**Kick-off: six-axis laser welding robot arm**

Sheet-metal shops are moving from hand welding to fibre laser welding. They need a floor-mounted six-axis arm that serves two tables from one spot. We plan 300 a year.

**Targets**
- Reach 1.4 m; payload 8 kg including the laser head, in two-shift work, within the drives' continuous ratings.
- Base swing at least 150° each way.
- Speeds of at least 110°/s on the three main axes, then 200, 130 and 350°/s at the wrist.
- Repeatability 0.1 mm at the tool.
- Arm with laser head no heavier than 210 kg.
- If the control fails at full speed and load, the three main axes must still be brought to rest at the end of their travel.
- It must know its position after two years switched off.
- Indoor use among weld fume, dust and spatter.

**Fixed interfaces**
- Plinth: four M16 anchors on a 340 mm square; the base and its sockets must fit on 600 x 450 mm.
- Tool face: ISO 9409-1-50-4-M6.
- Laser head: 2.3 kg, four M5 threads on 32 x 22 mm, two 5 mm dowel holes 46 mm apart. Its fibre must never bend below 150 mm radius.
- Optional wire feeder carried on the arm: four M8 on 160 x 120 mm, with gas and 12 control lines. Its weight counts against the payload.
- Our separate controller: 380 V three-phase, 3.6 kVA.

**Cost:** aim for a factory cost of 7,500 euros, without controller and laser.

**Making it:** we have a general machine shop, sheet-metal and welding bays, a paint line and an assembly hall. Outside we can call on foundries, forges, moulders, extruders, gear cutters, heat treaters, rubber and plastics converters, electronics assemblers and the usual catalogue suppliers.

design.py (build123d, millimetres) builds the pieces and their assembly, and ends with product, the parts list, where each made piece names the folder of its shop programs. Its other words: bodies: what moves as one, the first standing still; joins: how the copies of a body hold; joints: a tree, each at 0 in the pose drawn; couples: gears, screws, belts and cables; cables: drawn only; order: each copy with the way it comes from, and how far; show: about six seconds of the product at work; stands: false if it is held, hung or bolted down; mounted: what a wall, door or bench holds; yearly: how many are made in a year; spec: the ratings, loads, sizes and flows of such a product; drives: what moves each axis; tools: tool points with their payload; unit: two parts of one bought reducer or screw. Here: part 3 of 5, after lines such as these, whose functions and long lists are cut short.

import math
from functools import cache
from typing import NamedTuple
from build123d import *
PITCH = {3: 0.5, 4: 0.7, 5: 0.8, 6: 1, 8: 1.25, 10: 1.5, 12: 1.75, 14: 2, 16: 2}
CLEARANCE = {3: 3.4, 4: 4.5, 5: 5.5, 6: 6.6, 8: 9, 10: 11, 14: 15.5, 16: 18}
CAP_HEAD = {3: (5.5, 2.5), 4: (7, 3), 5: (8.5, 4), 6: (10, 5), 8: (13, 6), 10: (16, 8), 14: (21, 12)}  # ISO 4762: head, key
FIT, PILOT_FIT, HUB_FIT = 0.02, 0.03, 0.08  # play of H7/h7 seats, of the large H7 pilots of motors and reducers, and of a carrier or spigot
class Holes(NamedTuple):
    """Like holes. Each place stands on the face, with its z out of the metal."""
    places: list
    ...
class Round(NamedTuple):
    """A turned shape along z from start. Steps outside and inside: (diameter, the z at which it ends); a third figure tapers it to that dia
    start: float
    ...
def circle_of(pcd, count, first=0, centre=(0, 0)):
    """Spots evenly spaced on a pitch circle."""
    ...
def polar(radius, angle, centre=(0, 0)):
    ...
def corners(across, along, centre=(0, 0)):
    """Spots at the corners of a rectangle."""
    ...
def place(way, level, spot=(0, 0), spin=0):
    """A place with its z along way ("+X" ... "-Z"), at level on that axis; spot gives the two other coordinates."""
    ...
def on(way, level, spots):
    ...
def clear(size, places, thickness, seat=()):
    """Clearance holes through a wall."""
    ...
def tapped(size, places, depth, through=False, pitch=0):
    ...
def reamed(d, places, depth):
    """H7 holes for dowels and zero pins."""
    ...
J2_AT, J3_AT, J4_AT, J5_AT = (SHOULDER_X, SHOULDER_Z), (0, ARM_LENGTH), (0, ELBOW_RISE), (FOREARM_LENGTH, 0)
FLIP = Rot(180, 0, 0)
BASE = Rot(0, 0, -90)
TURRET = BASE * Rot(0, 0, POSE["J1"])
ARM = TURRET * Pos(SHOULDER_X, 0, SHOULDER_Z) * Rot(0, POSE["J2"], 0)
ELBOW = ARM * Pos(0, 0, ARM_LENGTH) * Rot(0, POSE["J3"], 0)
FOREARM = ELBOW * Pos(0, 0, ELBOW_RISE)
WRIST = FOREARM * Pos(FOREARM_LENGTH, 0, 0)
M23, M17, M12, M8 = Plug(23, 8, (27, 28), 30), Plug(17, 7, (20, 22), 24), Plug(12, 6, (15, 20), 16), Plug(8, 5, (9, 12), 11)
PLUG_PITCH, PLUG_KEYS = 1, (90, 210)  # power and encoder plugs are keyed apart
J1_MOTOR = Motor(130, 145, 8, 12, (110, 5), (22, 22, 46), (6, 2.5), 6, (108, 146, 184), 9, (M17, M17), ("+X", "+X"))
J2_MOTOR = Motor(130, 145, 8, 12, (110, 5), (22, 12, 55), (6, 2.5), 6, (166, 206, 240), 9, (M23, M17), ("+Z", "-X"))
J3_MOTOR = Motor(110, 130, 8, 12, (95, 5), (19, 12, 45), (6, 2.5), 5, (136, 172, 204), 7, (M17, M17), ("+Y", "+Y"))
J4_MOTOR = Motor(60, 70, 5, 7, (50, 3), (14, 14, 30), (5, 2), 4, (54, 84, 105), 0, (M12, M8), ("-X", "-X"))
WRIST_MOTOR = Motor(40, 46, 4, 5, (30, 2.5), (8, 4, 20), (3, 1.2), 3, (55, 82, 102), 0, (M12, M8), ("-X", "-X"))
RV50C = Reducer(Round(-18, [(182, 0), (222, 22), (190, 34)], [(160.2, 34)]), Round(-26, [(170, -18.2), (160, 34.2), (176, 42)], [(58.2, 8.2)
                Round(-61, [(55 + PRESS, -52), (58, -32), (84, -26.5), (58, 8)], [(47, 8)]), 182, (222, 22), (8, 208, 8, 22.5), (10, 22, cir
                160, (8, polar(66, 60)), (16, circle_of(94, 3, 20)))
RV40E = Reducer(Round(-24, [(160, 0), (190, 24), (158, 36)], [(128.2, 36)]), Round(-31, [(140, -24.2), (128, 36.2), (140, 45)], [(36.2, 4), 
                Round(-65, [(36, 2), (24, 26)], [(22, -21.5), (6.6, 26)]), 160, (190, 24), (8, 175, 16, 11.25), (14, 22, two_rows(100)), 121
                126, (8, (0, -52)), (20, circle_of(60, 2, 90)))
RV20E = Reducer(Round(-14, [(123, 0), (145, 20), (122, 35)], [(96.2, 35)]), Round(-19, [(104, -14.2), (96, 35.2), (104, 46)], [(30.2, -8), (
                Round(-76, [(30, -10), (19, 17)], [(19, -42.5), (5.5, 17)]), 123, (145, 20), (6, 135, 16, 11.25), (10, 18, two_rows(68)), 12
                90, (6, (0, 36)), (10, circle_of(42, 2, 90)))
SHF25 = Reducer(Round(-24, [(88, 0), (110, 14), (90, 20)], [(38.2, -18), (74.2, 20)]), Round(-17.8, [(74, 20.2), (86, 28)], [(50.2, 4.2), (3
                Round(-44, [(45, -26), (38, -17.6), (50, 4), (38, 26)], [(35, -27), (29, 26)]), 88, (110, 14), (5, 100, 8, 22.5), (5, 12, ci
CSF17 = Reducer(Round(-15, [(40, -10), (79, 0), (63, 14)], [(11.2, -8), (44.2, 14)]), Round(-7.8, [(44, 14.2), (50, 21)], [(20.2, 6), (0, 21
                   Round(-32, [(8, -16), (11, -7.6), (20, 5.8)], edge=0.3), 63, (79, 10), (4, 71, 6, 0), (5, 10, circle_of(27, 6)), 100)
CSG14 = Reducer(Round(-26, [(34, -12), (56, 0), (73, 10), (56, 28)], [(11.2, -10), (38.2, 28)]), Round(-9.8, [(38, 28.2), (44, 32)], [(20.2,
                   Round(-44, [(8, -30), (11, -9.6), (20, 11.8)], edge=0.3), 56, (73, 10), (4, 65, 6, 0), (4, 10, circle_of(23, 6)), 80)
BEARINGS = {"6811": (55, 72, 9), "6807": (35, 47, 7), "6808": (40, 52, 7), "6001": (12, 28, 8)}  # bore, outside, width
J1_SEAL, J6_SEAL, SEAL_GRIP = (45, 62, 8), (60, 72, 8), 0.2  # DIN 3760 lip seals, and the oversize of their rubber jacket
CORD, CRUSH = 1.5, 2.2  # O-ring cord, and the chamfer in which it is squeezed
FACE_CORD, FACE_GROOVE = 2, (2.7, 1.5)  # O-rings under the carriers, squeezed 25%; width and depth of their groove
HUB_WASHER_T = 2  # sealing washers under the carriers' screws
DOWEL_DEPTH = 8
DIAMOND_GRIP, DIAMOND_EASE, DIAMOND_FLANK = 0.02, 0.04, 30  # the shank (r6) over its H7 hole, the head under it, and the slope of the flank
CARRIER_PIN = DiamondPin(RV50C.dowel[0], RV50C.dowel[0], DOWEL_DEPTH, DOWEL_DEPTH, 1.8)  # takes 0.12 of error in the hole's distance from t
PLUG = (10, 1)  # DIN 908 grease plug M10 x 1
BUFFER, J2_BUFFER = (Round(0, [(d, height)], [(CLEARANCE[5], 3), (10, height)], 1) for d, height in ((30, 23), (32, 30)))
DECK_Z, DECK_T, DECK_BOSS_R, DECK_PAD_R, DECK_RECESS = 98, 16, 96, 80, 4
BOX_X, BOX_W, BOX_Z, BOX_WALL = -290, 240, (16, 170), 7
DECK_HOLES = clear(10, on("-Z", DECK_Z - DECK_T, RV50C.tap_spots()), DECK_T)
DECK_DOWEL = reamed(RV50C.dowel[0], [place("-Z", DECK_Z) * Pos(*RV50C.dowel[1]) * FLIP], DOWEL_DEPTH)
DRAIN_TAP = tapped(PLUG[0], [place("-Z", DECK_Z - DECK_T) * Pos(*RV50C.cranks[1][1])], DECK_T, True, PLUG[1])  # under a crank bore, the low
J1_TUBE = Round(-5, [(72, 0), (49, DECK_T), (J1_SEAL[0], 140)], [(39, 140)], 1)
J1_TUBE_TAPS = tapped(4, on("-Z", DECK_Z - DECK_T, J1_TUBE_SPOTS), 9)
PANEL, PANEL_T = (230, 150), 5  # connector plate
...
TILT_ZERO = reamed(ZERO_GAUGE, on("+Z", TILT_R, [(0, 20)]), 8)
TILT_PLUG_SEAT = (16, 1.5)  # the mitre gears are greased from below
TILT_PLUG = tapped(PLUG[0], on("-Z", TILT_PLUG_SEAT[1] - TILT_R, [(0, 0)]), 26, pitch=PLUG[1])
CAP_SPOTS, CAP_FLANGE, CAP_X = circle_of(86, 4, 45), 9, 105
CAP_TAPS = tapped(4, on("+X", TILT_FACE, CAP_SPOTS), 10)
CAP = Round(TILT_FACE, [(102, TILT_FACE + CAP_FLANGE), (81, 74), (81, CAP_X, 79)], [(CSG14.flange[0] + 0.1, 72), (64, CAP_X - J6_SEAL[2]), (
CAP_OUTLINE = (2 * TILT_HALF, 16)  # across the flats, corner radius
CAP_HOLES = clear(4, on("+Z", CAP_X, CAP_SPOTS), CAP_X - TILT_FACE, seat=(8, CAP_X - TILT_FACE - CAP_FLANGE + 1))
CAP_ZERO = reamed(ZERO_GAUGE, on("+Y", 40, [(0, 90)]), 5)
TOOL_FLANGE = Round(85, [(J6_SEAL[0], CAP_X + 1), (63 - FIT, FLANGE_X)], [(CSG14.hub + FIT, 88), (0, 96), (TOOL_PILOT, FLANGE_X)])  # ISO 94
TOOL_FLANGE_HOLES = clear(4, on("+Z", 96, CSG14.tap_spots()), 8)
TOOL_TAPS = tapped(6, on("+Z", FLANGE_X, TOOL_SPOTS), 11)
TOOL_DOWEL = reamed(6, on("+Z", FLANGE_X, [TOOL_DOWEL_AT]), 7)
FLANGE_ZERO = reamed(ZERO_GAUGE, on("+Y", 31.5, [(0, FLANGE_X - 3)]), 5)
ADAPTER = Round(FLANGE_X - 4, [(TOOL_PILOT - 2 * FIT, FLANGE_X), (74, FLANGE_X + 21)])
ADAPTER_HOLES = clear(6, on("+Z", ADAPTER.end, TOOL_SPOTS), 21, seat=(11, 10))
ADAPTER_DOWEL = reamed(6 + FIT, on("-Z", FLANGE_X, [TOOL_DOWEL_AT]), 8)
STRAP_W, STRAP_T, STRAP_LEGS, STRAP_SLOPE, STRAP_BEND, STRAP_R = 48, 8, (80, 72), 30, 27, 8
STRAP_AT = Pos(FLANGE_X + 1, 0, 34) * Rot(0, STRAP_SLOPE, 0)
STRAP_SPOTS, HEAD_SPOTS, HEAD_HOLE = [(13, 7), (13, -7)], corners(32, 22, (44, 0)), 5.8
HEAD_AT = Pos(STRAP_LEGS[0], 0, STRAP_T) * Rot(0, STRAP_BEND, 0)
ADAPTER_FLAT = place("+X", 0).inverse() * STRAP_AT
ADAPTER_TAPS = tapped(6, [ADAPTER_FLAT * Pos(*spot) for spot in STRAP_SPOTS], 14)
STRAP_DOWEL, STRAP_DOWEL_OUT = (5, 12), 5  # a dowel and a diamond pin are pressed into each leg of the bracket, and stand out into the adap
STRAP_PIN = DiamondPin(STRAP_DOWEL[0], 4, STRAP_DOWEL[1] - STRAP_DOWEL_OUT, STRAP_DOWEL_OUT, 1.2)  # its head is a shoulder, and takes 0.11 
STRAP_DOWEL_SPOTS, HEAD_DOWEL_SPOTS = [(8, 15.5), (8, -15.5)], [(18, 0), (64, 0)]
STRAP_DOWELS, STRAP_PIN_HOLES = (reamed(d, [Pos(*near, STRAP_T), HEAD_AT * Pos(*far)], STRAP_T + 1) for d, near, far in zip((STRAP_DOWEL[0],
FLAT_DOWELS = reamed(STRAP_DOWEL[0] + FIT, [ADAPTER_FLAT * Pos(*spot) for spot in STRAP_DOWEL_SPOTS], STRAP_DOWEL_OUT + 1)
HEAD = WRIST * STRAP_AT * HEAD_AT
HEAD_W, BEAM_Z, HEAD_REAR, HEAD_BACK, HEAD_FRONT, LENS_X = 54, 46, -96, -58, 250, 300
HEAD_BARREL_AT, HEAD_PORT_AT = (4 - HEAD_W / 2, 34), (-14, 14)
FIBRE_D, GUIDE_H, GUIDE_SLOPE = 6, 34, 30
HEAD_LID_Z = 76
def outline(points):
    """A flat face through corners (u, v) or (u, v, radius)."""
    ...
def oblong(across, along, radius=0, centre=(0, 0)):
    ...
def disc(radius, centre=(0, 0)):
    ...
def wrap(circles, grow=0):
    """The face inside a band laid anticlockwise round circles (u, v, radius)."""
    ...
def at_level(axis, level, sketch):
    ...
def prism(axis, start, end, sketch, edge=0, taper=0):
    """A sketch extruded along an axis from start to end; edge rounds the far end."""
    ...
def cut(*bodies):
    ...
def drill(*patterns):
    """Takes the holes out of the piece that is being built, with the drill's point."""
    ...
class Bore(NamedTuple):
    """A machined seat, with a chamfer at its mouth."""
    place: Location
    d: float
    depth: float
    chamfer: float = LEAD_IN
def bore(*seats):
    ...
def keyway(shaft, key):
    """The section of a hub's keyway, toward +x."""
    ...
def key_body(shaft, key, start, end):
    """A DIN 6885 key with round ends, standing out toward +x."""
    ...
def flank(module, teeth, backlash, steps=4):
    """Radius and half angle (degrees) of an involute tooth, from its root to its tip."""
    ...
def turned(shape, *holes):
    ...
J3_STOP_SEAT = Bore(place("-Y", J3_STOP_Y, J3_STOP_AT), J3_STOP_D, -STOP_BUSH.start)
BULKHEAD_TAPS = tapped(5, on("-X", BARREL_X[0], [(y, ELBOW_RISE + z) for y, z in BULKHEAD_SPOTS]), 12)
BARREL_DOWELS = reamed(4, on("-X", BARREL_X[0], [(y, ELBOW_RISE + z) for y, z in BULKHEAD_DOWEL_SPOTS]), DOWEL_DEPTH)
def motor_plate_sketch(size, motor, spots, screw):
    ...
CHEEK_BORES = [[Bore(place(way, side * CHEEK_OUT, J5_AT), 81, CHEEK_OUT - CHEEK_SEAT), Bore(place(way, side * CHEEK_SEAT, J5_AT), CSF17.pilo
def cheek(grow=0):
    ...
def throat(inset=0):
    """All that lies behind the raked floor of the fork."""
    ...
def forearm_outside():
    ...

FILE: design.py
@cache
def forearm_room():
    """Motor room, its two windows and the cable way"""
    start, end, half = MOTOR_WINDOW
    inner = WAIST_Z - FOREARM_WALL
    with BuildPart() as room:
        loft([at_level("X", x, oblong(2 * wide, 2 * high, radius)) for x, wide, high, radius in ((NECK_X - 14, 32, 32, 30), (CHEEK_X - 10, 50, inner, 12))])
        add(prism("X", CHEEK_X - 10, THROAT_X, oblong(2 * CHEEK_SEAT, 2 * inner, 12)) & throat(FOREARM_WALL + 1))
        add(prism("Y", -CHEEK_OUT - 10, CHEEK_OUT + 10, oblong(end - start, 2 * half, 8, ((start + end) / 2, 0))))
        for side in (1, -1):
            add(prism("Y", side * (CHEEK_OUT + 10), side * (CHEEK_IN + 6), oblong(104, 84, 14, (end + 60, 0)), 4))
            add(prism("Y", side * (CHEEK_OUT + 10), side * (CHEEK_IN - 4), disc(33, (CHEEK_X - 6, 0))))
            add(prism("Y", side * (CHEEK_OUT + 10), side * (CHEEK_IN - 10), disc(CSF17.pilot / 2 - 3, J5_AT)))
            add(prism("Y", side * (CHEEK_OUT + 10), side * (CHEEK_SEAT + 3), disc(CSF17.flange[0] / 2 - 2, J5_AT)))
    return room.part


def make_forearm():
    with BuildPart() as forearm:
        add(forearm_outside())
        cut(forearm_room())
        bore(*CHEEK_BORES[0], *CHEEK_BORES[1])
        drill(ROOT_HOLES, ROOT_DOWEL, CHEEK_ZERO, *CHEEK_TAPS, *SIDE_COVER_TAPS, *WRIST_PLATE_SEATS)
    return forearm.part


def side_cover_body(inset, start=0):
    """The shell, less a wall of inset; inside, a boss stands at each screw."""
    rear, front, radius = SIDE_COVER_TOP
    with BuildPart() as shell:
        loft([at_level("Z", start, cheek(-inset)), at_level("Z", SIDE_COVER_LIP + 3 - inset / 2, cheek(-inset - 1)), at_level("Z", SIDE_COVER_H - inset, wrap([(rear, 0, radius), (front, 0, radius)], -inset / 2))], ruled=True)
        fillet(shell.faces().sort_by(Axis.Z)[-1].edges(), 4.5 - inset)
        if inset:
            cut(*[prism("Z", start - 1, SIDE_COVER_H, disc(6, spot), taper=-2) for spot in SIDE_COVER_SPOTS])
    return shell.part


def make_side_cover():
    with BuildPart() as cover:
        add(side_cover_body(0))
        cut(side_cover_body(SIDE_COVER_WALL, -0.1))
        drill(SIDE_COVER_HOLES)
    return cover.part


def make_side_gasket():
    with BuildPart() as gasket:
        with BuildSketch():
            add(cheek())
            add(cheek(-6), mode=Mode.SUBTRACT)
            with Locations(*SIDE_COVER_SPOTS):
                Circle(5.8)
                Circle(CLEARANCE[4] / 2, mode=Mode.SUBTRACT)
        extrude(amount=GASKET_T)
    return gasket.part


def make_wrist_motor_plate():
    with BuildPart() as plate:
        extrude(motor_plate_sketch(WRIST_PLATE, WRIST_MOTOR, WRIST_PLATE_SPOTS, 4), WRIST_PLATE_T)
        drill(WRIST_PLATE_TAPS)
    return plate.part


# ---------------------------------------------------------------- wrist and tool

TILT_HUB_BORE = Bore(place("-Y", -TILT_HALF), CSF17.hub + FIT, TILT_HALF + TILT_HUB_Y)
TILT_SIDE_BORES = [Bore(place("+Y", TILT_HALF), 60, TILT_HALF - SLEEVE_Y), Bore(place("+Y", SLEEVE_Y), TILT_BORE, SLEEVE_Y - TILT_WALL_Y)]
TILT_FRONT_BORES = [Bore(place("+X", TILT_FACE), CSG14.pilot + FIT, 13), Bore(place("+X", TILT_FACE - 13), TILT_BORE - 2, TILT_FACE - 13, 0)]
TILT_PLUG_BORE = Bore(place("-Z", -TILT_R), *TILT_PLUG_SEAT, 0)
CROSS_SHAFT_KEY = (PULLEY_Y + 0.5, PULLEY_Y + 8.5)


def tilt_plan():
    return wrap([(0, 0, TILT_R), (TILT_FACE - 2, 2 - TILT_HALF, 2), (TILT_FACE - 2, TILT_HALF - 2, 2)])


def make_tilt_body():
    with BuildPart() as body:
        add(prism("Y", -TILT_HALF, TILT_HALF, tilt_plan()))
        chamfer(body.faces().filter_by(Axis.Y).edges(), TILT_EDGE)
        bore(TILT_HUB_BORE, *TILT_SIDE_BORES, *TILT_FRONT_BORES, TILT_PLUG_BORE)
        drill(TILT_HUB_HOLES, SLEEVE_TAPS, J6_CASE_TAPS, CAP_TAPS, TILT_PLUG, TILT_ZERO)
    return body.part


def make_bevel_sleeve():
    return turned(SLEEVE, SLEEVE_HOLES)


def make_bearing_cup():
    return turned(BEARING_CUP, BEARING_CUP_HOLES)


def shaft_flat(start, end):
    return prism("Z", start, end, oblong(2, 10, centre=(SHAFT_FLAT + 1, 0)))


def make_cross_shaft():
    with BuildPart() as shaft:
        revolve(CROSS_SHAFT.section(), Axis.Z)
        cut(key_body(WRIST_PULLEY.shaft, WRIST_PULLEY.key, *CROSS_SHAFT_KEY), shaft_flat(MITRE_SCREW_Z - 3, MITRE_SCREW_Z + 3))
        drill(CROSS_SHAFT_TAP)
    return shaft.part

def cap_plan():
    return oblong(CAP_OUTLINE[0], *CAP_OUTLINE)


def make_wrist_cap():
    with BuildPart() as cap:
        revolve(CAP.section(), Axis.Z)
        add(prism("Z", TILT_FACE, CAP_X, cap_plan()), mode=Mode.INTERSECT)
        drill(CAP_HOLES, CAP_ZERO)
    return cap.part


def make_tool_flange():
    return turned(TOOL_FLANGE, TOOL_FLANGE_HOLES, TOOL_TAPS, TOOL_DOWEL, FLANGE_ZERO)


def make_tool_adapter():
    with BuildPart() as adapter:
        revolve(ADAPTER.section(), Axis.Z)
        split(bisect_by=Plane(ADAPTER_FLAT), keep=Keep.BOTTOM)
        drill(ADAPTER_HOLES, ADAPTER_DOWEL, ADAPTER_TAPS, FLAT_DOWELS)
    return adapter.part


def make_head_bracket():
    tip, knee = (HEAD_AT * Pos(STRAP_LEGS[1], 0, 0)).position, STRAP_LEGS[0] - STRAP_T * math.tan(math.radians(STRAP_BEND / 2))
    under = (HEAD_AT * Pos(STRAP_LEGS[1], 0, -STRAP_T)).position
    side = [(0, 0), (knee, 0, STRAP_R), (under.X, under.Z), (tip.X, tip.Z), (STRAP_LEGS[0], STRAP_T, STRAP_R + STRAP_T), (0, STRAP_T)]
    with BuildPart() as bracket:
        add(prism("Y", -STRAP_W / 2, STRAP_W / 2, outline(side)))
        drill(clear(6, on("+Z", STRAP_T, STRAP_SPOTS), STRAP_T), Holes([HEAD_AT * Pos(*spot) for spot in HEAD_SPOTS], HEAD_HOLE, STRAP_T + 0.5), STRAP_DOWELS, STRAP_PIN_HOLES)
    return bracket.part


# ---------------------------------------------------------------- bought parts


def hexagon(across_flats):
    return outline(circle_of(across_flats / math.cos(math.radians(30)), 6))


def plain(holes):
    """Cuts threads and holes of a bought part, without a drill's point."""
    cut(*[spot * Solid.make_cylinder(holes.d / 2, holes.depth, Plane.XY.offset(-holes.depth)) for spot in holes.places])


def threads(*patterns):
    return [{"male": False, "d": h.d, "pitch": h.pitch, "from": list(p.position), "to": list((p * Pos(0, 0, -h.depth)).position)} for h in patterns for p in h.places]


def stud(d, pitch, length):
    return [{"male": True, "d": d, "pitch": pitch, "from": [0, 0, 0], "to": [0, 0, -length]}]


@cache
def cap_screw(size, length):
    head, key = CAP_HEAD[size]
    with BuildPart() as screw:
        revolve(Round(-length, [(size, 0), (head, size)], edge=0.01 * size + 0.25).section(), Axis.Z)
        extrude(at_level("Z", size, hexagon(key)), -0.55 * size, mode=Mode.SUBTRACT)
    return screw.part


def motor_section(motor, ribs=0):
    """Square, with the corners cut back for the screws."""
    half = motor.frame / 2 - 1
    flat = (motor.pcd / 2 - CAP_HEAD[motor.screw][0] / 2 - 0.7) * math.sqrt(2) - half
    with BuildSketch() as section:
        add(outline([(u * a, v * b, motor.frame / 25) for u, v, turn in ((1, 1, 1), (-1, 1, -1), (-1, -1, 1), (1, -1, -1)) for a, b in ((half, flat), (flat, half))[::turn]]))
        for turn in range(4 if ribs else 0):
            add([Rot(0, 0, 90 * turn) * oblong(10, flat / ribs, centre=(half, (k - (ribs - 2) / 2) * 2 * flat / ribs)) for k in range(ribs - 1)], mode=Mode.SUBTRACT)
    return section.sketch.face()


def plug_nose(plug, key, play=0):
    """The insert of a plug, with its key at this angle."""
    radius = 0.32 * plug.thread
    return prism("Z", 0.1 - plug.reach, -plug.reach - 3 - play, disc(radius + play) + Rot(0, 0, key) * oblong(radius / 2 + 2 * play, radius / 2 + 2 * play, centre=(radius, 0)))


def plug_taps(plug, mouths):
    return Holes(mouths, plug.thread, plug.reach + 0.5, PLUG_PITCH)


def hollow_socket(plug, key, mouth):
    plain(plug_taps(plug, [mouth]))
    cut(mouth * plug_nose(plug, key, 0.2))


def add_socket(motor, kind):
    """The power (0) or the encoder (1) socket."""
    size, (y, z) = motor.plugs[kind].socket, motor.sockets[kind]
    add(prism("Y", y - size, y + size / 2, oblong(1.3 * size, size, size / 12, (0, z)), size / 16))
    hollow_socket(motor.plugs[kind], PLUG_KEYS[kind], motor.mouths[kind])


@cache
def lead_plug(plug, kind):
    d, length = plug.body
    grips = [Rot(0, 0, 30 * k) * prism("Z", 1, 0.4 * length, oblong(1, d / 10, centre=(d / 2, 0))) for k in range(12)]
    return unit_part(Round(-plug.reach, [(plug.thread, 0), (d, 0.45 * length), (0.85 * d, length, 0.7 * d)], edge=0.3), plus=[plug_nose(plug, PLUG_KEYS[kind])], less=grips)


COUPLER_MOUTHS = [place("+Z", COUPLER.end), place("-Z", COUPLER.start)]


def coupler(kind):
    """A socket at each end, and a thread for the wall between them."""
    with BuildPart() as body:
        revolve(Round(COUPLER.start, COUPLER.outside, edge=0.3).section(), Axis.Z)
        for mouth in COUPLER_MOUTHS:
            hollow_socket(M17, PLUG_KEYS[kind], mouth)
    return body.part


@cache
def stator(motor):
    shaft, room = motor.shaft[0] + 6, 0.28 * motor.frame
    with BuildPart() as case:
        extrude(oblong(motor.frame, motor.frame, motor.frame / 2 - (motor.pcd / 2 - 11 * motor.frame / 130 + 1) / math.sqrt(2) if motor.ribs else 4), -motor.flange)
        add(prism("Z", -motor.flange, -motor.ends[0], motor_section(motor, motor.ribs)))
        revolve(Round(-1, [motor.pilot], edge=0.4).section(), Axis.Z)
        cut(Round(-motor.ends[0], [(0, motor.pilot[1])], [(shaft + 0.2, 6 - motor.ends[0]), (2 * room, -motor.flange), (shaft + 0.2, motor.pilot[1])], 0).hollow())
        plain(clear(motor.screw, on("+Z", 0, motor.spots()), motor.flange))
    return case.part


@cache
def brake(motor):
    """The ribs run on to an end bell, which four tie screws hold."""
    bell = motor.frame / 10 - motor.ends[1]
    with BuildPart() as case:
        add(prism("Z", -motor.ends[0], bell, motor_section(motor, motor.ribs)))
        add(prism("Z", bell, -motor.ends[1], motor_section(motor), motor.frame / 30))
        add_socket(motor, 0)
        cut(prism("Z", 0, -motor.ends[2], disc(motor.shaft[0] / 2 + 3.1)))
        for spot in circle_of(0.89 * motor.frame, 4, 32) if motor.ribs else ():
            head = place("-Z", -motor.ends[1], spot)
            add(head * prism("Z", -4, 3, disc(3.5), 0.5))
            cut(head * prism("Z", 3, 0.5, hexagon(3)))
    return case.part


@cache
def encoder(motor):
    radius = 0.38 * motor.frame
    with BuildPart() as cap:
        add(prism("Z", -motor.ends[1], -motor.ends[2], disc(radius), motor.frame / 30))
        if motor.ribs:
            cut(*[Rot(0, 0, angle) * prism("Z", -motor.ends[1] - 8, -motor.ends[2], oblong(5, 4, centre=(radius, 0))) for angle in range(120, 421, 12)])
        add_socket(motor, 1)
        cut(prism("Z", 0, -motor.ends[1] - 9, disc(motor.shaft[0] / 2 + 3.1)))
    return cap.part


def shaft_tap(motor):
    return tapped(motor.end_screw, on("+Z", motor.shaft[2], [(0, 0)]), 2 * motor.end_screw + 3)


@cache
def rotor(motor):
    d, shoulder, tip = motor.shaft
    with BuildPart() as shaft:
        revolve(Round(-motor.ends[1] - 8, [(d + 6, 6.3 - motor.ends[0]), (0.56 * motor.frame - 1, -motor.flange - 0.3), (d + 6, shoulder), (d, tip)], edge=0.3).section(), Axis.Z)
        add(key_body(d, motor.key, shoulder + 2, tip - 3))
        plain(shaft_tap(motor))
    return shaft.part


def output_taps(reducer):
    return tapped(reducer.taps[0], on("+Z", reducer.output.end, reducer.tap_spots()), reducer.taps[1])


def case_holes(reducer):
    """Where the heads of the case's screws bear."""
    way, level = ("-Z", -reducer.flange[1]) if reducer is CSF17 else ("+Z", reducer.flange[1])
    return Holes(on(way, level, reducer.bolt_spots()), CLEARANCE[reducer.bolts[0]], reducer.flange[1])


def unit_part(shape, *holes, less=(), plus=()):
    with BuildPart() as part:
        revolve(shape.section(), Axis.Z)
        for body in plus:
            add(body)
        for body in less:
            cut(body)
        for pattern in holes:
            plain(pattern)
    return part.part


def reducer_case(reducer):
    return unit_part(reducer.case, case_holes(reducer))


def reducer_output(reducer):
    """A cycloidal carrier is open at its face, and has a hole for the link's dowel."""
    face, (d, spots) = reducer.output.end, reducer.cranks or (0, [])
    holes = [Holes(on("+Z", face, spots), d, face - reducer.output.start), Holes(on("+Z", face, [reducer.dowel[1]]), reducer.dowel[0] + FIT, DOWEL_DEPTH + 1)] if spots else []
    return unit_part(reducer.output, output_taps(reducer), *holes)


def input_gear(reducer, motor):
    return unit_part(reducer.input, less=[prism("Z", reducer.input.start, reducer.input.inside[0][1], keyway(motor.shaft[0], motor.key))])


CENTRE_GEAR_TAPS = tapped(5, on("-Z", SKIRT_Z - WHEEL_Z, WHEEL_SPOTS), 5.5)
J4_INPUT_KEYWAY = prism("Z", SHF25.input.start, SHF25.input.inside[0][1], keyway(J4_SHAFT_PULLEY.shaft, J4_SHAFT_PULLEY.key))
J5_INPUT_TAP = tapped(3, on("-Z", CSF17.input.start, [(0, 0)]), 8)
J5_INPUT_KEY = key_body(WRIST_PULLEY.shaft, WRIST_PULLEY.key, -26, -17)
J6_INPUT_FLAT = shaft_flat(MITRE_SCREW_Z - TILT_FACE - 3, MITRE_SCREW_Z - TILT_FACE + 3)
MITRE_TAP = tapped(4, on("+X", 11, [(0, MITRE_SCREW_Z)]), 8)


@cache
def bearing_ring(name, outer, balls=True):
    """The row of balls is drawn on the inner ring, and runs in the outer ring's race."""
    bore_d, outside, width = BEARINGS[name]
    shoulder, race, mouth = (bore_d + share * (outside - bore_d) for share in (0.32, 0.8, 0.7))
    near, far = width / 4, 3 * width / 4
    if outer:
        steps = [(mouth, 0.3), *[(shoulder + 0.1, near), (race + 0.1, far)] * balls, (shoulder + 0.1, width - 0.3), (mouth, width)]
        return unit_part(Round(0, [(outside, width)], steps, 0.3))
    return unit_part(Round(0, [*[(shoulder, near + 0.05), (race, far - 0.05)] * balls, (shoulder, width)], [(bore_d, width)], 0.3))


def lip_seal(size):
    shaft, outside, width = size
    return unit_part(Round(0, [(outside + SEAL_GRIP, width)], [(outside - 5, width - 4), (shaft - 0.4, width - 2.5), (shaft + 1, width)], 0.4))


def v_ring():
    """Its bore and its lip are drawn into what they press on."""
    inner, outer, heel, tip = V_RING_SEAT / 2 - 0.4, V_RING_SEAT / 2 + 6.5, V_RING_BACK - 5.5, NOSE_X - 1
    section = [(inner, heel - 1), (outer - 3.5, heel - 1), (outer - 1, tip), (outer, tip + 0.6), (outer - 3, heel), (outer, heel + 0.5), (outer, V_RING_BACK), (inner, V_RING_BACK)]
    with BuildPart() as ring:
        revolve(Face(Wire.make_polygon([(r, 0, z) for r, z in section])), Axis.Z)
    return ring.part


@cache
def o_ring(bore_d, cord=CORD):
    with BuildPart() as ring:
        Torus((bore_d + cord) / 2, cord / 2)
    return ring.part


@cache
def dowel(d, length):
    return unit_part(Round(0, [(d, length)], edge=d / 10))


@cache
def diamond_pin(pin):
    """The joint's face is z = 0, and the lands lie on the y axis."""
    tip = pin.land / 2 + pin.d / 2 * math.tan(math.radians(DIAMOND_FLANK))
    near, far = corners(pin.land, pin.d)[:2], corners(pin.land, pin.d)[2:]
    with BuildPart() as body:
        revolve(Round(0, [(pin.d - DIAMOND_EASE, pin.head - pin.d / 10), (pin.d - DIAMOND_EASE, pin.head, 0.8 * pin.d)], edge=0).section(), Axis.Z)
        extrude(outline([(tip, 0), *near, (-tip, 0), *far]), pin.head, mode=Mode.INTERSECT)
        revolve(Round(-pin.shank, [(0.8 * pin.shank_d, pin.shank_d / 10 - pin.shank, pin.shank_d + DIAMOND_GRIP), (pin.shank_d + DIAMOND_GRIP, 0)], edge=0).section(), Axis.Z)
    return body.part


@cache
def sealing_washer(size, outside):
    return unit_part(Round(0, [(outside, HUB_WASHER_T)], [(size + 0.4, HUB_WASHER_T)], 0.2))


def circlip():
    """Open toward -x, with an eye at each end."""
    (outside, thickness), inside = CIRCLIP, CIRCLIP_GROOVE[0]
    eyes = [polar(outside / 2, 180 + side * 12) for side in (1, -1)]
    with BuildPart() as ring:
        with BuildSketch():
            Circle(outside / 2)
            with Locations(*eyes):
                Circle(2.5)
                Circle(1.25, mode=Mode.SUBTRACT)
            Circle(inside / 2, mode=Mode.SUBTRACT)
            with Locations((-outside / 2, 0)):
                Rectangle(outside / 2, 3, mode=Mode.SUBTRACT)
        extrude(amount=thickness)
    return ring.part


def grease_plug():
    return unit_part(Round(-8, [(PLUG[0], 0), (14, 3)]), less=[prism("Z", 3, -2, hexagon(5))])


def lifting_eye():
    """DIN 580 M12"""
    with BuildPart() as eye:
        revolve(Round(-19, [(12, 0), (30, 6), (30, 11, 18)]).section(), Axis.Z)
        with Locations(Pos(0, 0, 28) * Rot(90, 0, 0)):
            Torus(21, 6)
    return eye.part


def ring_nut(thread):
    return unit_part(Round(0, [(thread + 7, 5)], [(thread, 5)], 0.3), less=[Rot(0, 0, 90 * k) * prism("Z", 0, 5, oblong(3, 4, centre=(thread / 2 + 3.5, 0))) for k in range(4)])


def nut_thread(thread):
    return [{"male": False, "d": thread, "pitch": 1.5, "from": [0, 0, 0], "to": [0, 0, 5]}]


class Fitting(NamedTuple):
    """A conduit elbow, which rises from its collar and bends toward +x."""
    angle: float
    bend: float
    collar: float

    def mouth(self, share=1):
        return Pos(self.bend, 0, self.collar) * Rot(0, share * self.angle, 0) * Pos(-self.bend, 0, 0)


SHOULDER_BEND, ELBOW_BEND = Fitting(45, 30, 4), Fitting(90, 40, 6)
CONDUIT_FLANGE_THREAD = Holes([place("+Z", CONDUIT_FLANGE[1])], FITTING_THREAD, CONDUIT_FLANGE[1], 1.5)


def conduit_elbow(fitting):
    """It opens lengthwise and closes round the harness."""
    angle, bend, collar = fitting
    with BuildPart() as elbow:
        revolve(Round(-9.5, [(FITTING_THREAD, 0), (FITTING_THREAD + 8, collar)], [(CONDUIT_BORE, collar)]).section(), Axis.Z)
        revolve(at_level("Z", collar, Face(Wire.make_circle(CONDUIT / 2 + 1), [Wire.make_circle(CONDUIT_BORE / 2 + 0.5)])), Axis((bend, 0, collar), (0, 1, 0)), angle)
        add(fitting.mouth() * unit_part(Round(0, [(CONDUIT + 5, 8)], [(CONDUIT_BORE, 2), (CONDUIT + 0.4, 8)], 0.3)))
    return elbow.part


def conduit_flange():
    side, height = CONDUIT_FLANGE
    holes = clear(4, on("+Z", CONDUIT_FLANGE_T, corners(CONDUIT_PITCH, CONDUIT_PITCH)), CONDUIT_FLANGE_T)
    return unit_part(Round(0, [(FITTING_THREAD + 8, height)]), holes, CONDUIT_FLANGE_THREAD, plus=[prism("Z", 0, CONDUIT_FLANGE_T, oblong(side, side, 4))])


def j1_clamp():
    """A saddle in two halves, with a rubber insert; the bundle runs along y."""
    width, length, height = J1_CLAMP
    with BuildPart() as clamp:
        add(prism("Y", -length / 2, length / 2, wrap([(0, height, width / 2), (1 - width / 2, 1, 1), (width / 2 - 1, 1, 1)])))
        extrude(wrap([(*spot, 6) for spot in J1_CLAMP_SPOTS]), J1_CLAMP_EAR)
        cut(prism("Y", -length, length, disc(BUNDLE_D / 2 + 0.2, (0, height))))
        plain(clear(5, on("+Z", J1_CLAMP_EAR, J1_CLAMP_SPOTS), J1_CLAMP_EAR))
    return clamp.part


def j4_clamp():
    """Two halves with a rubber insert, on two ears."""
    ears = prism("Z", 0, J4_CLAMP_EAR, wrap([(*spot, 5) for spot in J4_CLAMP_SPOTS])) - J4_CLAMP.hollow()
    return unit_part(J4_CLAMP, clear(4, on("+Z", J4_CLAMP_EAR, J4_CLAMP_SPOTS), J4_CLAMP_EAR), plus=[ears])


HOLDER_TAPS = tapped(5, on("-Z", 0, HOLDER_SPOTS), 9)


def conduit_holder():
    width, length, height = HOLDER
    with BuildPart() as holder:
        add(prism("Y", -length / 2, length / 2, wrap([(0, height, width / 2), (1 - width / 2, 1, 1), (width / 2 - 1, 1, 1)])))
        cut(prism("Y", -length, length, disc(CONDUIT / 2 + 0.2, (0, height))))
        plain(HOLDER_TAPS)
    return holder.part


def han_socket():
    """Bulkhead housing with its insert and its two locking levers."""
    length, width = HAN_LEVERS
    with BuildPart() as socket:
        extrude(oblong(HAN_PITCH[0] + 11, HAN_PITCH[1] + 12, 4), 4)
        add(prism("Z", -16, 0, oblong(HAN_CUT[0] - 2, HAN_CUT[1] - 2, 3)))
        add(prism("Z", 4, 28, oblong(93, 43, 5), 2))
        for side in (1, -1):
            add(prism("Y", -width / 2 + 1, width / 2 - 1, disc(3, (side * 32, 12))))
            add(prism("Y", -width / 2, width / 2, wrap([(side * 32, 12, 6), (side * (length / 2 - 6), 26, 6)])) - prism("Z", 0, 40, oblong(length - 6, width - 6, 2)))
        cut(prism("Z", 28, 16, oblong(80, 30, 3)))
        cut(*[prism("Z", 16, 6, disc(1.5, (9 * k - 31.5, v))) for k in range(8) for v in (-7, 7)])
        plain(clear(4, on("+Z", 4, corners(*HAN_PITCH)), 4))
    return socket.part


def round_socket():
    side, thickness = USER_FLANGE
    flange = prism("Z", 0, thickness, oblong(side, side, 3))
    key = prism("Z", 6, 13, oblong(2, 3, centre=(0, 9)))
    return unit_part(Round(-10, [(20, 0), (24, 14)], [(0, 7), (18, 14)]), Holes(on("+Z", 7, circle_of(11, 6)), 2, 5), clear(3, on("+Z", thickness, corners(USER_PITCH, USER_PITCH)), thickness), plus=[flange, key])


def gas_coupling():
    return unit_part(Round(-10, [(12, 0), (16, 4), (13, 14)], [(6, 14)]))


def drain_coupling():
    return unit_part(Round(-10, [(12, 0), (16, 4), (13, 12), (15, 18)], [(8, 12), (0, 18)]))


def drain_fitting():
    return unit_part(Round(-8, [(PLUG[0], 0), (13, 18)], [(6, 6), (8, 18)]), plus=[prism("Z", 0, 5, hexagon(14) - disc(4))])


def cable_gland():
    """Split, so that it closes round a lead that has its plug on."""
    return unit_part(Round(-8, [(GLAND[0], 0), (24, 9), (28, 20), (26, 25, 18)], [(8, 25)]), plus=[prism("Z", 0, 5, hexagon(28) - disc(5))])


def fibre_guide():
    """An eye that opens, on a stud; the fibre slides through it along x."""
    with BuildPart() as guide:
        revolve(Round(-8, [(GUIDE_STUD[0], 0), (22, 4), (12, GUIDE_H - 6)]).section(), Axis.Z)
        add(place("+X", 0, (0, GUIDE_H)) * unit_part(Round(-12, [(20, 12)], [(14, -6, FIBRE_D + 2), (FIBRE_D + 2, 6), (FIBRE_D + 2, 12, 14)], 0)))
    return guide.part


class Standoff(NamedTuple):
    """A hexagon spacer, with a stud below and a tapped hole above."""
    size: int
    flats: float
    length: float
    stud: float

    @property
    def tap(self):
        return tapped(self.size, on("+Z", self.length, [(0, 0)]), 2 * self.size)

    @property
    def ends(self):
        return stud(self.size, PITCH[self.size], self.stud) + threads(self.tap)


BOARD_STANDOFF, J4_STANDOFF = Standoff(3, 5.5, BOARD_LIFT, 4), Standoff(4, 7, J4_CLAMP_LIFT, 6)


def standoff(kind):
    with BuildPart() as post:
        extrude(hexagon(kind.flats), kind.length)
        extrude(disc(kind.size / 2), -kind.stud)
        plain(kind.tap)
    return post.part


def battery_holder():
    ears = prism("Z", 0, BATTERY_EAR, wrap([(*spot, 5) for spot in BATTERY_EARS])) - BATTERY_HOLDER.hollow()
    return unit_part(BATTERY_HOLDER, clear(3, on("+Z", BATTERY_EAR, BATTERY_EARS), BATTERY_EAR), plus=[ears])


CELL_Z, BATTERY_CAP_TAP = BATTERY_HOLDER.inside[0][1], Holes([place("-Z", BATTERY_CAP.start)], BATTERY_CAP.inside[0][0], BATTERY_HOLDER.end - BATTERY_CAP.start, 1.5)


def battery_cap():
    """Its sprung contact bears on the cell."""
    grips = [Rot(0, 0, 20 * k) * prism("Z", BATTERY_CAP.start + 2, BATTERY_CAP.end, oblong(1.4, 2.5, centre=(BATTERY_CAP.outside[0][0] / 2, 0))) for k in range(18)]
    return unit_part(BATTERY_CAP, plus=[prism("Z", CELL_Z + CELL[1], BATTERY_CAP.end - 1, disc(4))], less=grips)


def earth_lug():
    with BuildPart() as lug:
        extrude(wrap([(0, 0, 5), (-14, 0, 2.5)]), 1)
        plain(clear(5, on("+Z", 1, [(0, 0)]), 1))
    return lug.part


def belt(driver, driven, centres):
    """The belt's back; its teeth lie in the pulleys' grooves"""
    wheels = [(0, 0, driver.tip_d / 2), (centres, 0, driven.tip_d / 2)]
    with BuildPart() as band:
        extrude(wrap(wheels, BELT_BACK[driver.pitch]), BELT_W)
        extrude(wrap(wheels), BELT_W, mode=Mode.SUBTRACT)
    return band.part


@cache
def mitre_gear():
    """The cones' apex is the origin; a tooth stands on +x."""
    cone = MITRE_MODULE * MITRE_TEETH / math.sqrt(2)
    side = flank(MITRE_MODULE, MITRE_TEETH * math.sqrt(2), 0.14, 3)
    inner = 1 - MITRE_FACE / cone

    def spot(radius, angle):
        """A point of the tooth as unrolled from the back cone."""
        return Vector(*polar(radius / math.sqrt(2), angle * math.sqrt(2)), cone * math.sqrt(2) - radius / math.sqrt(2))

    root = spot(side[0][0], 0)
    rim = [(side[0][0] - 0.4, -side[0][1]), *((r, -a) for r, a in side), *side[::-1], (side[0][0] - 0.4, side[0][1])]
    rays = [spot(r, a) for r, a in rim]
    axis = Vector(1, 0, 1).normalized()
    tooth = Solid.make_loft([Wire.make_polygon([ray * (far / ray.dot(axis)) for ray in rays]) for far in (cone * inner + 0.2, cone - 0.2)], ruled=True)
    body = [(4, root.Z * inner), (root.X * inner, root.Z * inner), (root.X, root.Z), (11, root.Z + root.X - 11), (11, MITRE_BACK), (4, MITRE_BACK)]
    with BuildPart() as gear:
        revolve(Face(Wire.make_polygon([(r, 0, z) for r, z in body])), Axis.Z)
        with PolarLocations(0, MITRE_TEETH):
            add(tooth)
        plain(MITRE_TAP)
    return gear.part


HEAD_TAPS = tapped(5, on("-Z", 0, HEAD_SPOTS), 10)


@cache
def laser_head():
    """The beam leaves along +x; the bracket's face is z = 0."""
    half = HEAD_W / 2
    with BuildPart() as head:
        add(prism("Y", half, -half, outline([(HEAD_BACK, 0), (HEAD_FRONT - 10, 0), (HEAD_FRONT - 10, 30), (-12, 30), (-12, 60), (HEAD_BACK, 56)]), 1.5))
        add(prism("Y", half - 6, 6 - half, outline([(-2, 20), (124, 20), (124, 72), (-2, 72, 3)])))
        cut(*[prism("Y", -half, half, oblong(4, 16, centre=(x, 70))) for x in range(30, 112, 9)])
        add(prism("Y", half + 2, -half - 2, outline([(122, -4), (210, -4), (226, 2), (HEAD_FRONT, 18), (HEAD_FRONT, 92), (160, 92), (122, 74)]), 2))
        cut(prism("Z", HEAD_LID_Z, 100, oblong(4 * HEAD_FRONT, 2 * HEAD_W) - oblong(2 * HEAD_FRONT - 4, HEAD_W - 2)))
        add(place("+X", 0, HEAD_BARREL_AT) * unit_part(Round(-2, [(44, 96), (38, 122)], edge=2)))
        add(place("+Z", 58, (-20, 0)) * Rot(0, 30, 0) * unit_part(Round(-2, [(8, 6), (5, 12)])))
        add(place("+X", 0, (0, BEAM_Z)) * unit_part(Round(HEAD_REAR, [(18, -80, 26), (28, -56), (24, 0)], edge=1.5)))
        add(place("+X", 0, (0, BEAM_Z)) * unit_part(Round(HEAD_FRONT - 2, [(56, LENS_X - 18), (64, LENS_X)], [(0, LENS_X - 8), (52, LENS_X)], 1.5)))
        plain(HEAD_TAPS)
        plain(reamed(FLAT_DOWELS.d, on("-Z", 0, HEAD_DOWEL_SPOTS), FLAT_DOWELS.depth))
    return head.part


def head_band():
    """The bright ring at the end of the side barrel."""
    return unit_part(Round(-7, [(44, -2)], edge=1)) - place("+X", 0, HEAD_BARREL_AT).inverse() * laser_head()


def focus_ring():
    with BuildPart() as ring:
        revolve(Round(HEAD_FRONT + 6, [(76, LENS_X - 18)], [(56, LENS_X - 18)], 2).section(), Axis.Z)
        cut(*[Rot(0, 0, 10 * k) * prism("Z", HEAD_FRONT + 10, HEAD_FRONT + 20, oblong(2, 2, centre=(38, 0))) for k in range(36)])
    return ring.part


def head_port():
    """The water fitting on the head's rear face."""
    return unit_part(Round(0, [(10, 8)], [(0, 3), (6, 8)]))


def head_stud():
    return unit_part(Round(0, [(7, 2)]), less=[prism("Z", 2, 0.6, hexagon(2.5))])


# ---------------------------------------------------------------- where things sit

WHEEL_SPIN = 90 % (360 / WHEEL_TEETH)  # brings a tooth to the pinion
J1_CASE, J1_CARRIER, J1_INPUT = (frame * place("-Z", SKIRT_Z) for frame in (TURRET, BASE, TURRET * Rot(0, 0, WHEEL_SPIN)))
J1_WHEEL = TURRET * place("+Z", WHEEL_Z, spin=WHEEL_SPIN)
J1_ROTOR = TURRET * place("-Z", PAD_Z, J1_MOTOR_AT)
J1_STATOR = J1_ROTOR * Rot(0, 0, 90)
J1_PINION = J1_ROTOR * Pos(0, 0, J1_MOTOR.shaft[1])
J2_CASE, J2_CARRIER = TURRET * place("-Y", J2_SEAT_Y, J2_AT), ARM * place("-Y", J2_SEAT_Y)
J2_STATOR = TURRET * place("-Y", J2_MOTOR_Y, J2_AT)
J3_CASE, J3_CARRIER = ELBOW * place("-Y", J3_SEAT_Y), ARM * place("-Y", J3_SEAT_Y, J3_AT)
J3_STATOR = ELBOW * place("-Y", J3_MOTOR_Y)
J4_AXIS = FOREARM * place("+X", 0)
J4_CASE = J4_AXIS * Pos(0, 0, J4_SEAT_X)
J4_STATOR = J4_AXIS * Pos(J4_CENTRES, 0, BULKHEAD_X - J4_PLATE_T)
J4_PULLEY = J4_STATOR * Pos(0, 0, J4_MOTOR.shaft[1])
J5_CASE = WRIST * place("+Y", -CHEEK_SEAT)
J5_STATOR, J6_STATOR = FOREARM * place("-Y", -CHEEK_OUT, J5_MOTOR_AT), FOREARM * place("+Y", CHEEK_OUT, J6_MOTOR_AT)
WRIST_PULLEYS = [J5_STATOR * Pos(0, 0, WRIST_MOTOR.shaft[1]), WRIST * place("-Y", -PULLEY_Y), J6_STATOR * Pos(0, 0, WRIST_MOTOR.shaft[1]), WRIST * place("+Y", PULLEY_Y)]
J5_AXIS, J6_AXIS = WRIST * place("+Y", 0), WRIST * place("+X", 0)
J6_CASE = J6_AXIS * Pos(0, 0, TILT_FACE)
MITRES = [J5_AXIS, J6_AXIS * Rot(0, 0, 180 / MITRE_TEETH)]
SIDES = [FOREARM * place("-Y", -CHEEK_OUT), FOREARM * place("+Y", CHEEK_OUT)]
PANEL_OUT, PANEL_IN = BASE * PANEL_PLACE * Pos(0, 0, PANEL_T), BASE * PANEL_PLACE
JUNCTION_IN = ELBOW * place("-Y", JUNCTION_Y)
JUNCTION_OUT = JUNCTION_IN * Pos(0, 0, JUNCTION_T)

SHOULDER_FITTING = TURRET * OUTLET * Pos(*OUTLET_BORE_AT, OUTLET_T) * Rot(0, 0, -42)
ELBOW_FLANGE = JUNCTION_OUT * Pos(*JUNCTION_PORTS["conduit"][0])
ELBOW_FITTING = ELBOW_FLANGE * Pos(0, 0, CONDUIT_FLANGE[1]) * Rot(0, 0, CONDUIT_AIM)
BOARD_PLACE = PANEL_IN * Pos(*BOARD_AT, -BOARD_LIFT) * Rot(0, 180, 0)
BATTERY_PLACE = PANEL_OUT * Pos(*BATTERY_AT)
EARTH_PLACE = PANEL_IN * EARTH_TAP.places[0] * Pos(0, 0, -PANEL_T) * FLIP
DOG = TURRET * Pos(0, 0, RIM_Z)
BUFFERS = [DOG * place(way, side * DOG_W / 2, DOG_BUFFER_AT) for way, side in (("-Y", -1), ("+Y", 1))]
J2_BUFFERS = [ARM * place(way, side * J2_STOP_W / 2, (J2_STOP_Y, J2_STOP_R)) for way, side in (("-X", -1), ("+X", 1))]
ELBOW_BUSH = ELBOW * J3_STOP_SEAT.place
STOP_PADS = [ARM * spot for spot in STOP_PAD_SEATS]
STRIKERS = [pad * Pos(0, 0, STOP_PAD_T) for pad in STOP_PADS]
J2_DISC_PLACE, J3_DISC_PLACE = (ARM * place("-Y", hub.face, hub.at) for hub in (J2_DISC, J3_DISC))
STOP_BLOCK_PLACE = BASE * Pos(STOP_BLOCK_X, 0, STOP_BLOCK_Z)
PORT_PLACES = {kind: [plate * Pos(*ports[kind][0]) for plate, ports in ((PANEL_OUT, PANEL_PORTS), (JUNCTION_OUT, JUNCTION_PORTS)) if kind in ports] for kind in PANEL_PORTS}
COUPLING_NUTS = [spot * Pos(0, 0, -wall) * FLIP for spot, wall in zip(PORT_PLACES["gas"] + PORT_PLACES["drain"], (PANEL_T, JUNCTION_T, PANEL_T))]
DRAIN = BASE * DRAIN_TAP.places[0]
GLANDS = [ELBOW * spot for spot in GLAND_TAPS.places]
FIBRE_GUIDE = ELBOW * GUIDE_TAP.places[0] * Rot(0, 0, -GUIDE_SLOPE)
BULKHEAD_BACK = J4_AXIS * Pos(0, 0, BULKHEAD_X) * Rot(180, 0, 0)
COUPLERS = [BULKHEAD_BACK * Pos(u, -v) for u, v in COUPLER_SPOTS]
J1_CLAMP_PLACE, J4_CLAMP_PLACE = TURRET * J1_CLAMP_AT, J4_AXIS * Pos(0, 0, NECK_FLOOR + J4_CLAMP_LIFT)
LINERS = [BASE * place(way, DECK_Z - DECK_T + z) for way, z in (("-Z", J1_TUBE.start), ("+Z", J1_TUBE.end))]
MOUTHS = {axis: [frame * mouth for mouth in motor.mouths] for axis, frame, motor in (("J1", J1_STATOR, J1_MOTOR), ("J2", J2_STATOR, J2_MOTOR), ("J3", J3_STATOR, J3_MOTOR),
                                                                                     ("J4", J4_STATOR, J4_MOTOR), ("J5", J5_STATOR, WRIST_MOTOR), ("J6", J6_STATOR, WRIST_MOTOR))}
MOUTHS |= {side: [spot * mouth for spot in COUPLERS] for side, mouth in zip(("behind", "ahead"), COUPLER_MOUTHS)}
PLUGS = {  # size, power (0) or encoder (1), poles and rating, grams, the sockets that they go into
    "J2 power plug": (M23, 0, "6 poles, 630 V 30 A", 75, ("J2",)),
    "Power plug": (M17, 0, "6 poles, 630 V 20 A", 30, ("J1", "J3")),
    "Loom power plug": (M17, 0, "9 poles, 630 V 14 A", 30, ("behind", "ahead")),
    "Small power plug": (M12, 0, "M-coded, 6 poles, 630 V 8 A", 18, ("J4", "J5", "J6")),
    "Encoder plug": (M17, 1, "12 poles, 60 V 3.6 A", 30, ("J1", "J2", "J3", "behind", "ahead")),
    "Small encoder plug": (M8, 1, "6 poles, 30 V 1.5 A", 6, ("J4", "J5", "J6")),
}
PLUGGED = {(socket, kind): (f"{name}-{k}", plug) for name, (plug, kind, _, _, sockets) in PLUGS.items() for k, socket in enumerate(sockets, 1)}
LUGS = [EARTH_PLACE, BASE * BASE_EARTH_TAP.places[0], ARM * ARM_EARTH_TAP.places[0]]
HOLDERS = [*(ARM * place("-Y", ARM_FLOOR, (0, z)) for z in HOLDER_Z), BASE * place("+Z", BOX_Z[0] + BOX_WALL, (HARNESS_HOLDER_X, 0), 90)]


def over(frame, holes, lift=None):
    """Where screw heads bear: lift above the holes' face, or in their counterbores."""
    lift = lift if lift is not None else -holes.seat[1] if holes.seat else 0
    return [frame * spot * Pos(0, 0, lift) for spot in holes.places]


def motor_screws(frame, motor):
    return [frame * spot for spot in on("-Z", -motor.flange, motor.spots())]


def up(frame, height):
    return frame * Pos(0, 0, height)


def seated(frame, *patterns):
    """Where dowels stand, on the floors of their holes."""
    return [spot for holes in patterns for spot in over(frame, holes, -holes.depth)]


def face_ring(frame, seat):
    return up(frame * seat.place, -seat.depth - FACE_GROOVE[1] / 2)


def aimed(spot, mate):
    """A place, turned about its z until its x points toward the mate."""
    at = (spot.inverse() * mate).position
    return spot * Rot(0, 0, math.degrees(math.atan2(at.Y, at.X)))


BRACKET_PINS, HEAD_PINS = [WRIST * STRAP_AT * spot for spot in on("-Z", 0, STRAP_DOWEL_SPOTS)], [HEAD * spot for spot in on("+Z", 0, HEAD_DOWEL_SPOTS)]
DIAMOND_PINS = {  # size, grams, places
    "Carrier dowel": (CARRIER_PIN, 5, [aimed(BASE * DECK_DOWEL.places[0], J1_CARRIER), aimed(ARM * J2_HUB_DOWEL.places[0], J2_CARRIER)]),
    "Diamond pin": (STRAP_PIN, 1.2, [aimed(second, first) for first, second in (BRACKET_PINS, HEAD_PINS)]),
}
DOWELS = {  # diameter, length, places
    "J3 dowel": (6, 16, seated(ARM, J3_HUB_DOWEL)),
    "Dog dowel": (10, 22, seated(TURRET, RIM_DOWELS)),
    "Bulkhead dowel": (4, 16, seated(ELBOW, BARREL_DOWELS)),
    "Neck dowel": (6, 16, seated(J4_AXIS, NECK_DOWEL)),
    "Tool dowel": (6, 12, seated(J6_AXIS, TOOL_DOWEL)),
    "Bracket dowel": (*STRAP_DOWEL, [up(BRACKET_PINS[0], -STRAP_PIN.shank)]),
    "Head dowel": (*STRAP_DOWEL, [up(HEAD_PINS[0], -STRAP_PIN.shank)]),
}
LUG_TOP = 1 + LOCK_WASHER.end

SCREWS = {  # ISO 4762, class 12.9, set with medium thread locker; the earth screws have toothed washers instead: size, length, places
    "J1 carrier screw": (10, 35, over(BASE, DECK_HOLES, HUB_WASHER_T)),
    "J1 tube screw": (4, 12, over(BASE, J1_TUBE_TAPS, -J1_TUBE.start)),
    "Connector plate screw": (5, 12, over(BASE, PANEL_TAPS, PANEL_T)),
    "Socket screw": (4, 8, over(PANEL_IN, HAN_TAPS, 4)),
    "User socket screw": (3, 6, over(PANEL_IN, PANEL_USER_TAPS, USER_FLANGE[1]) + over(JUNCTION_IN, JUNCTION_USER_TAPS, USER_FLANGE[1])),
    "Earth screw": (5, 8, [up(EARTH_PLACE, LUG_TOP)]),
    "Bond screw": (5, 10, [up(lug, LUG_TOP) for lug in LUGS[1:]]),
    "Harness holder screw": (5, 12, over(BASE, HARNESS_HOLDER_HOLES)),
    "Board screw": (3, 6, [BOARD_PLACE * Pos(*spot, BOARD_T) for spot in BOARD_SPOTS]),
    "Battery screw": (3, 8, over(PANEL_IN, BATTERY_TAPS, BATTERY_EAR)),
    "Stop block screw": (8, 20, over(STOP_BLOCK_PLACE, STOP_BLOCK_HOLES)),
    "J1 case screw": (8, 35, over(J1_CASE, case_holes(RV50C))),
    "J1 wheel screw": (5, 12, over(J1_WHEEL, WHEEL_HOLES)),
    "J1 motor screw": (8, 25, motor_screws(J1_STATOR, J1_MOTOR)),
    "J1 pinion screw": (6, 16, [up(J1_PINION, PINION.end + END_WASHER.end)]),
    "J1 clamp screw": (5, 16, over(TURRET, J1_CLAMP_TAPS, J1_CLAMP_EAR)),
    "Dog screw": (10, 30, over(DOG, DOG_HOLES)),
    "Buffer screw": (5, 10, [up(spot, BUFFER.inside[0][1]) for spot in BUFFERS + J2_BUFFERS]),
    "Cable cover screw": (4, 8, over(TURRET, CABLE_COVER_TAPS, COVER_T)),
    "Conduit plate screw": (5, 10, over(TURRET, OUTLET_TAPS, OUTLET_T)),
    "Stop bush screw": (8, 80, [up(ELBOW_BUSH, STOP_BUSH.inside[0][1])]),
    "Striker screw": (4, 20, [spot for striker in STRIKERS for spot in over(striker, STRIKER_HOLES)]),
    "J2 case screw": (8, 40, over(J2_CASE, case_holes(RV40E))),
    "J2 motor screw": (8, 25, motor_screws(J2_STATOR, J2_MOTOR)),
    "J2 gear screw": (6, 60, [up(J2_CASE, RV40E.input.end)]),
    "J2 hub screw": (14, 40, over(J2_DISC_PLACE, J2_DISC.holes, HUB_WASHER_T)),
    "J3 hub screw": (10, 40, over(J3_DISC_PLACE, J3_DISC.holes, HUB_WASHER_T)),
    "Holder screw": (5, 25, over(ARM, HOLDER_HOLES[0]) + over(ARM, HOLDER_HOLES[1])),
    "J3 case screw": (6, 35, over(J3_CASE, case_holes(RV20E))),
    "J3 motor screw": (8, 25, motor_screws(J3_STATOR, J3_MOTOR)),
    "J3 gear screw": (5, 70, [up(J3_CASE, RV20E.input.end)]),
    "Junction screw": (4, 10, over(ELBOW, JUNCTION_TAPS, JUNCTION_T)),
    "Conduit flange screw": (4, 8, over(JUNCTION_IN, CONDUIT_FLANGE_TAPS, CONDUIT_FLANGE_T)),
    "Shelf screw": (8, 25, over(ELBOW, SHELF_TAPS, SHELF_T)),
    "Rear cover screw": (5, 20, over(ELBOW, REAR_COVER_TAPS, REAR_COVER_LIP - REAR_COVER_HOLES.seat[1])),
    "J4 case screw": (5, 25, over(J4_CASE, case_holes(SHF25))),
    "Guard screw": (3, 10, over(J4_AXIS, GUARD_HOLES)),
    "Tube bush screw": (3, 12, over(BULKHEAD_BACK, TUBE_BUSH_HOLES)),
    "J4 clamp screw": (4, 10, over(J4_AXIS, J4_CLAMP_TAPS, J4_CLAMP_LIFT + J4_CLAMP_EAR)),
    "Bulkhead screw": (5, 20, over(ELBOW, BULKHEAD_TAPS, BULKHEAD_T)),
    "J4 plate screw": (5, 14, [J4_STATOR * spot for spot in on("-Z", 0, J4_PLATE_SPOTS)]),
    "J4 motor screw": (5, 12, motor_screws(J4_STATOR, J4_MOTOR)),
    "J4 pulley screw": (4, 10, [up(J4_PULLEY, J4_MOTOR_PULLEY.blank.end + J4_WASHER_T)]),
    "Neck screw": (5, 20, over(J4_AXIS, NECK_HOLES)),
    "Forearm screw": (6, 25, over(J4_AXIS, NECK_TAPS, ROOT_T)),
    "J5 case screw": (4, 20, over(J5_CASE, case_holes(CSF17))),
    "Bearing cup screw": (4, 20, over(J5_AXIS, BEARING_CUP_HOLES)),
    "J5 motor screw": (4, 10, motor_screws(J5_STATOR, WRIST_MOTOR)),
    "J6 motor screw": (4, 10, motor_screws(J6_STATOR, WRIST_MOTOR)),
    "J5 plate screw": (4, 12, over(FOREARM, WRIST_PLATE_SEATS[0], WRIST_PLATE_T)),
    "J6 plate screw": (4, 12, over(FOREARM, WRIST_PLATE_SEATS[1], WRIST_PLATE_T)),
    "Pulley screw": (3, 8, [up(spot, WRIST_PULLEY.blank.end + FLANGE_T) for spot in WRIST_PULLEYS]),
    "J5 cover screw": (4, 20, over(up(SIDES[0], GASKET_SET), SIDE_COVER_HOLES)),
    "J6 cover screw": (4, 20, over(up(SIDES[1], GASKET_SET), SIDE_COVER_HOLES)),
    "J5 hub screw": (5, 16, [WRIST * spot for spot in on("+Y", TILT_WALL_Y, CSF17.tap_spots())]),
    "Sleeve screw": (3, 12, over(J5_AXIS, SLEEVE_HOLES)),
    "J6 case screw": (4, 20, over(J6_CASE, case_holes(CSG14))),
    "Cap screw": (4, 16, over(J6_AXIS, CAP_HOLES)),
    "Flange screw": (4, 16, over(J6_AXIS, TOOL_FLANGE_HOLES)),
    "Adapter screw": (6, 20, over(J6_AXIS, ADAPTER_HOLES)),
    "Bracket screw": (6, 20, over(J6_AXIS, ADAPTER_TAPS, STRAP_T)),
    "Head screw": (5, 16, over(HEAD, HEAD_TAPS, STRAP_T)),
}


def copies(places, piece):
    return [spot * piece for spot in places]


def screws(name):
    size, length, places = SCREWS[name]
    return copies(places, cap_screw(size, length))


def plugs(name):
    plug, kind, _, _, sockets = PLUGS[name]
    return copies([MOUTHS[socket][kind] for socket in sockets], lead_plug(plug, kind))


def dowels(name):
    d, length, places = DOWELS[name]
    return copies(places, dowel(d, length))


def diamond_pins(name):
    pin, _, places = DIAMOND_PINS[name]
    return copies(places, diamond_pin(pin))


# ---------------------------------------------------------------- cables


def point(frame, *at):
    return list((frame * Pos(*at)).position)


def way(frame, *along):
    return list((frame * Pos(*along)).position - frame.position)


def route(body, frame, *stations):
    """Stations (x, y, z, and the cable's direction there) on one body."""
    return [(body, Vector(point(frame, *station[:3])), Vector(way(frame, *station[3:])).normalized()) for station in stations]


def strand(trunk, radius, angle):
    """One cable of a bundle, which keeps its place in it through the bends."""
    side, laid = trunk[0][2].cross(Vector(way(BASE, 0, 1, 0))).normalized(), []
    for (_, _, before), (body, at, ahead) in zip(trunk[:1] + trunk, trunk):
        side = side - (before + ahead) * (side.dot(ahead) / (1 + before.dot(ahead)))
        u, v = polar(radius, angle)
        laid.append((body, at + side * u + ahead.cross(side) * v, ahead))
    return laid


def outer(trunk, k):
    """The main harness has ten lines round its outside."""
    return strand(trunk, BUNDLE_D / 2 - 4, 36 * k)


def inner(trunk, k):
    """And three in its middle."""
    return strand(trunk, 4, 120 * k)


def cable(d, finish, *runs):
    return {"d": d, "finish": finish, "through": [[body, list(at), list(ahead)] for run in runs for body, at, ahead in run]}


def from_panel(at, across=0, depth=13):
    return route("base", PANEL_IN, (at[0] + across, at[1], -depth, 0, 0, -1))


def into_plug(body, name, kind, way=-1):
    """The end of a lead, at the tail of the power (0) or the encoder (1) plug."""
    _, plug = PLUGGED[name, kind]
    return route(body, MOUTHS[name][kind], (0, 0, plug.body[1], 0, 0, way))


def through_gland(copy, inside):
    return route("elbow", ELBOW, inside) + route("elbow", GLANDS[copy], (0, 0, -14, 0, 0, 1), (0, 0, 27, 0, 0, 1))


CONDUIT_Y = ARM_FLOOR - HOLDER[2]
HARNESS_WRAP = route("base", HOLDERS[2], (0, 10, HOLDER[2], 0, -1, 0), (0, -12, HOLDER[2], 0, -1, 0))
RISER = (HARNESS_WRAP + route("base", BASE, (-112, 0, 27, 1, 0, 0), (-50, 0, 24, 1, 0, 0), (0, 0, 74, 0, 0, 1), (0, 0, 150, 0, 0, 1))
         + route("turret", TURRET, (0, 0, 236, 0, 0, 1), (-24, 6, 300, -0.85, 0.6, 1), (-117, 72, 300, -1, -0.25, -0.75), (-139, 39, 270, 0.05, -1, -0.45))
         + route("turret", J1_CLAMP_PLACE, (0, 10, J1_CLAMP[2], 0, -1, 0), (0, -10, J1_CLAMP[2], 0, -1, 0)))
SHOULDER_LOOP = (route("turret", SHOULDER_FITTING * SHOULDER_BEND.mouth(), (0, 0, 4, 0, 0, 1)) + route("turret", TURRET, (158, -174, 338, 1, -0.4, 0.2))
                 + route("lower arm", ARM, (40, -196, -62, 0.35, 0, 1), (24, -170, 4, -0.55, 0.62, 0.8), (0, CONDUIT_Y, HOLDER_Z[0] - 12, 0, 0, 1), (0, CONDUIT_Y, 140, 0, 0, 1)))
ELBOW_LOOP = (route("lower arm", ARM, (0, CONDUIT_Y, 420, 0, 0, 1), (0, CONDUIT_Y, HOLDER_Z[1] + 10, 0, 0, 1), (-21, -156, 532, -0.6, -1, 0.6), (-30, -182, 544, -0.1, -1, 0.35))
              + route("elbow", ELBOW, (-21, -223, 44, 0.3, -0.35, 1), (1, -214, 97, 0.65, 0.8, 1)) + route("elbow", ELBOW_FITTING * ELBOW_BEND.mouth(), (0, 0, 4, 0, 0, -1)))
TO_ARM = (RISER + route("turret", TURRET, (-72, -70, 266, 0.75, -0.7, 0.08), (-8, -112, 272, 1, -0.4, 0.15)) + route("turret", SHOULDER_FITTING, (0, 0, -14, 0, 0, 1), (0, 0, 4, 0, 0, 1))
          + SHOULDER_LOOP)
TO_ELBOW = (TO_ARM + ELBOW_LOOP + route("elbow", ELBOW_FITTING * ELBOW_BEND.mouth(0.5), (0, 0, 0, 0, 0, -1))
            + route("elbow", ELBOW_FITTING, (0, 0, ELBOW_BEND.collar, 0, 0, -1), (0, 0, -24, 0, 0, -1)))
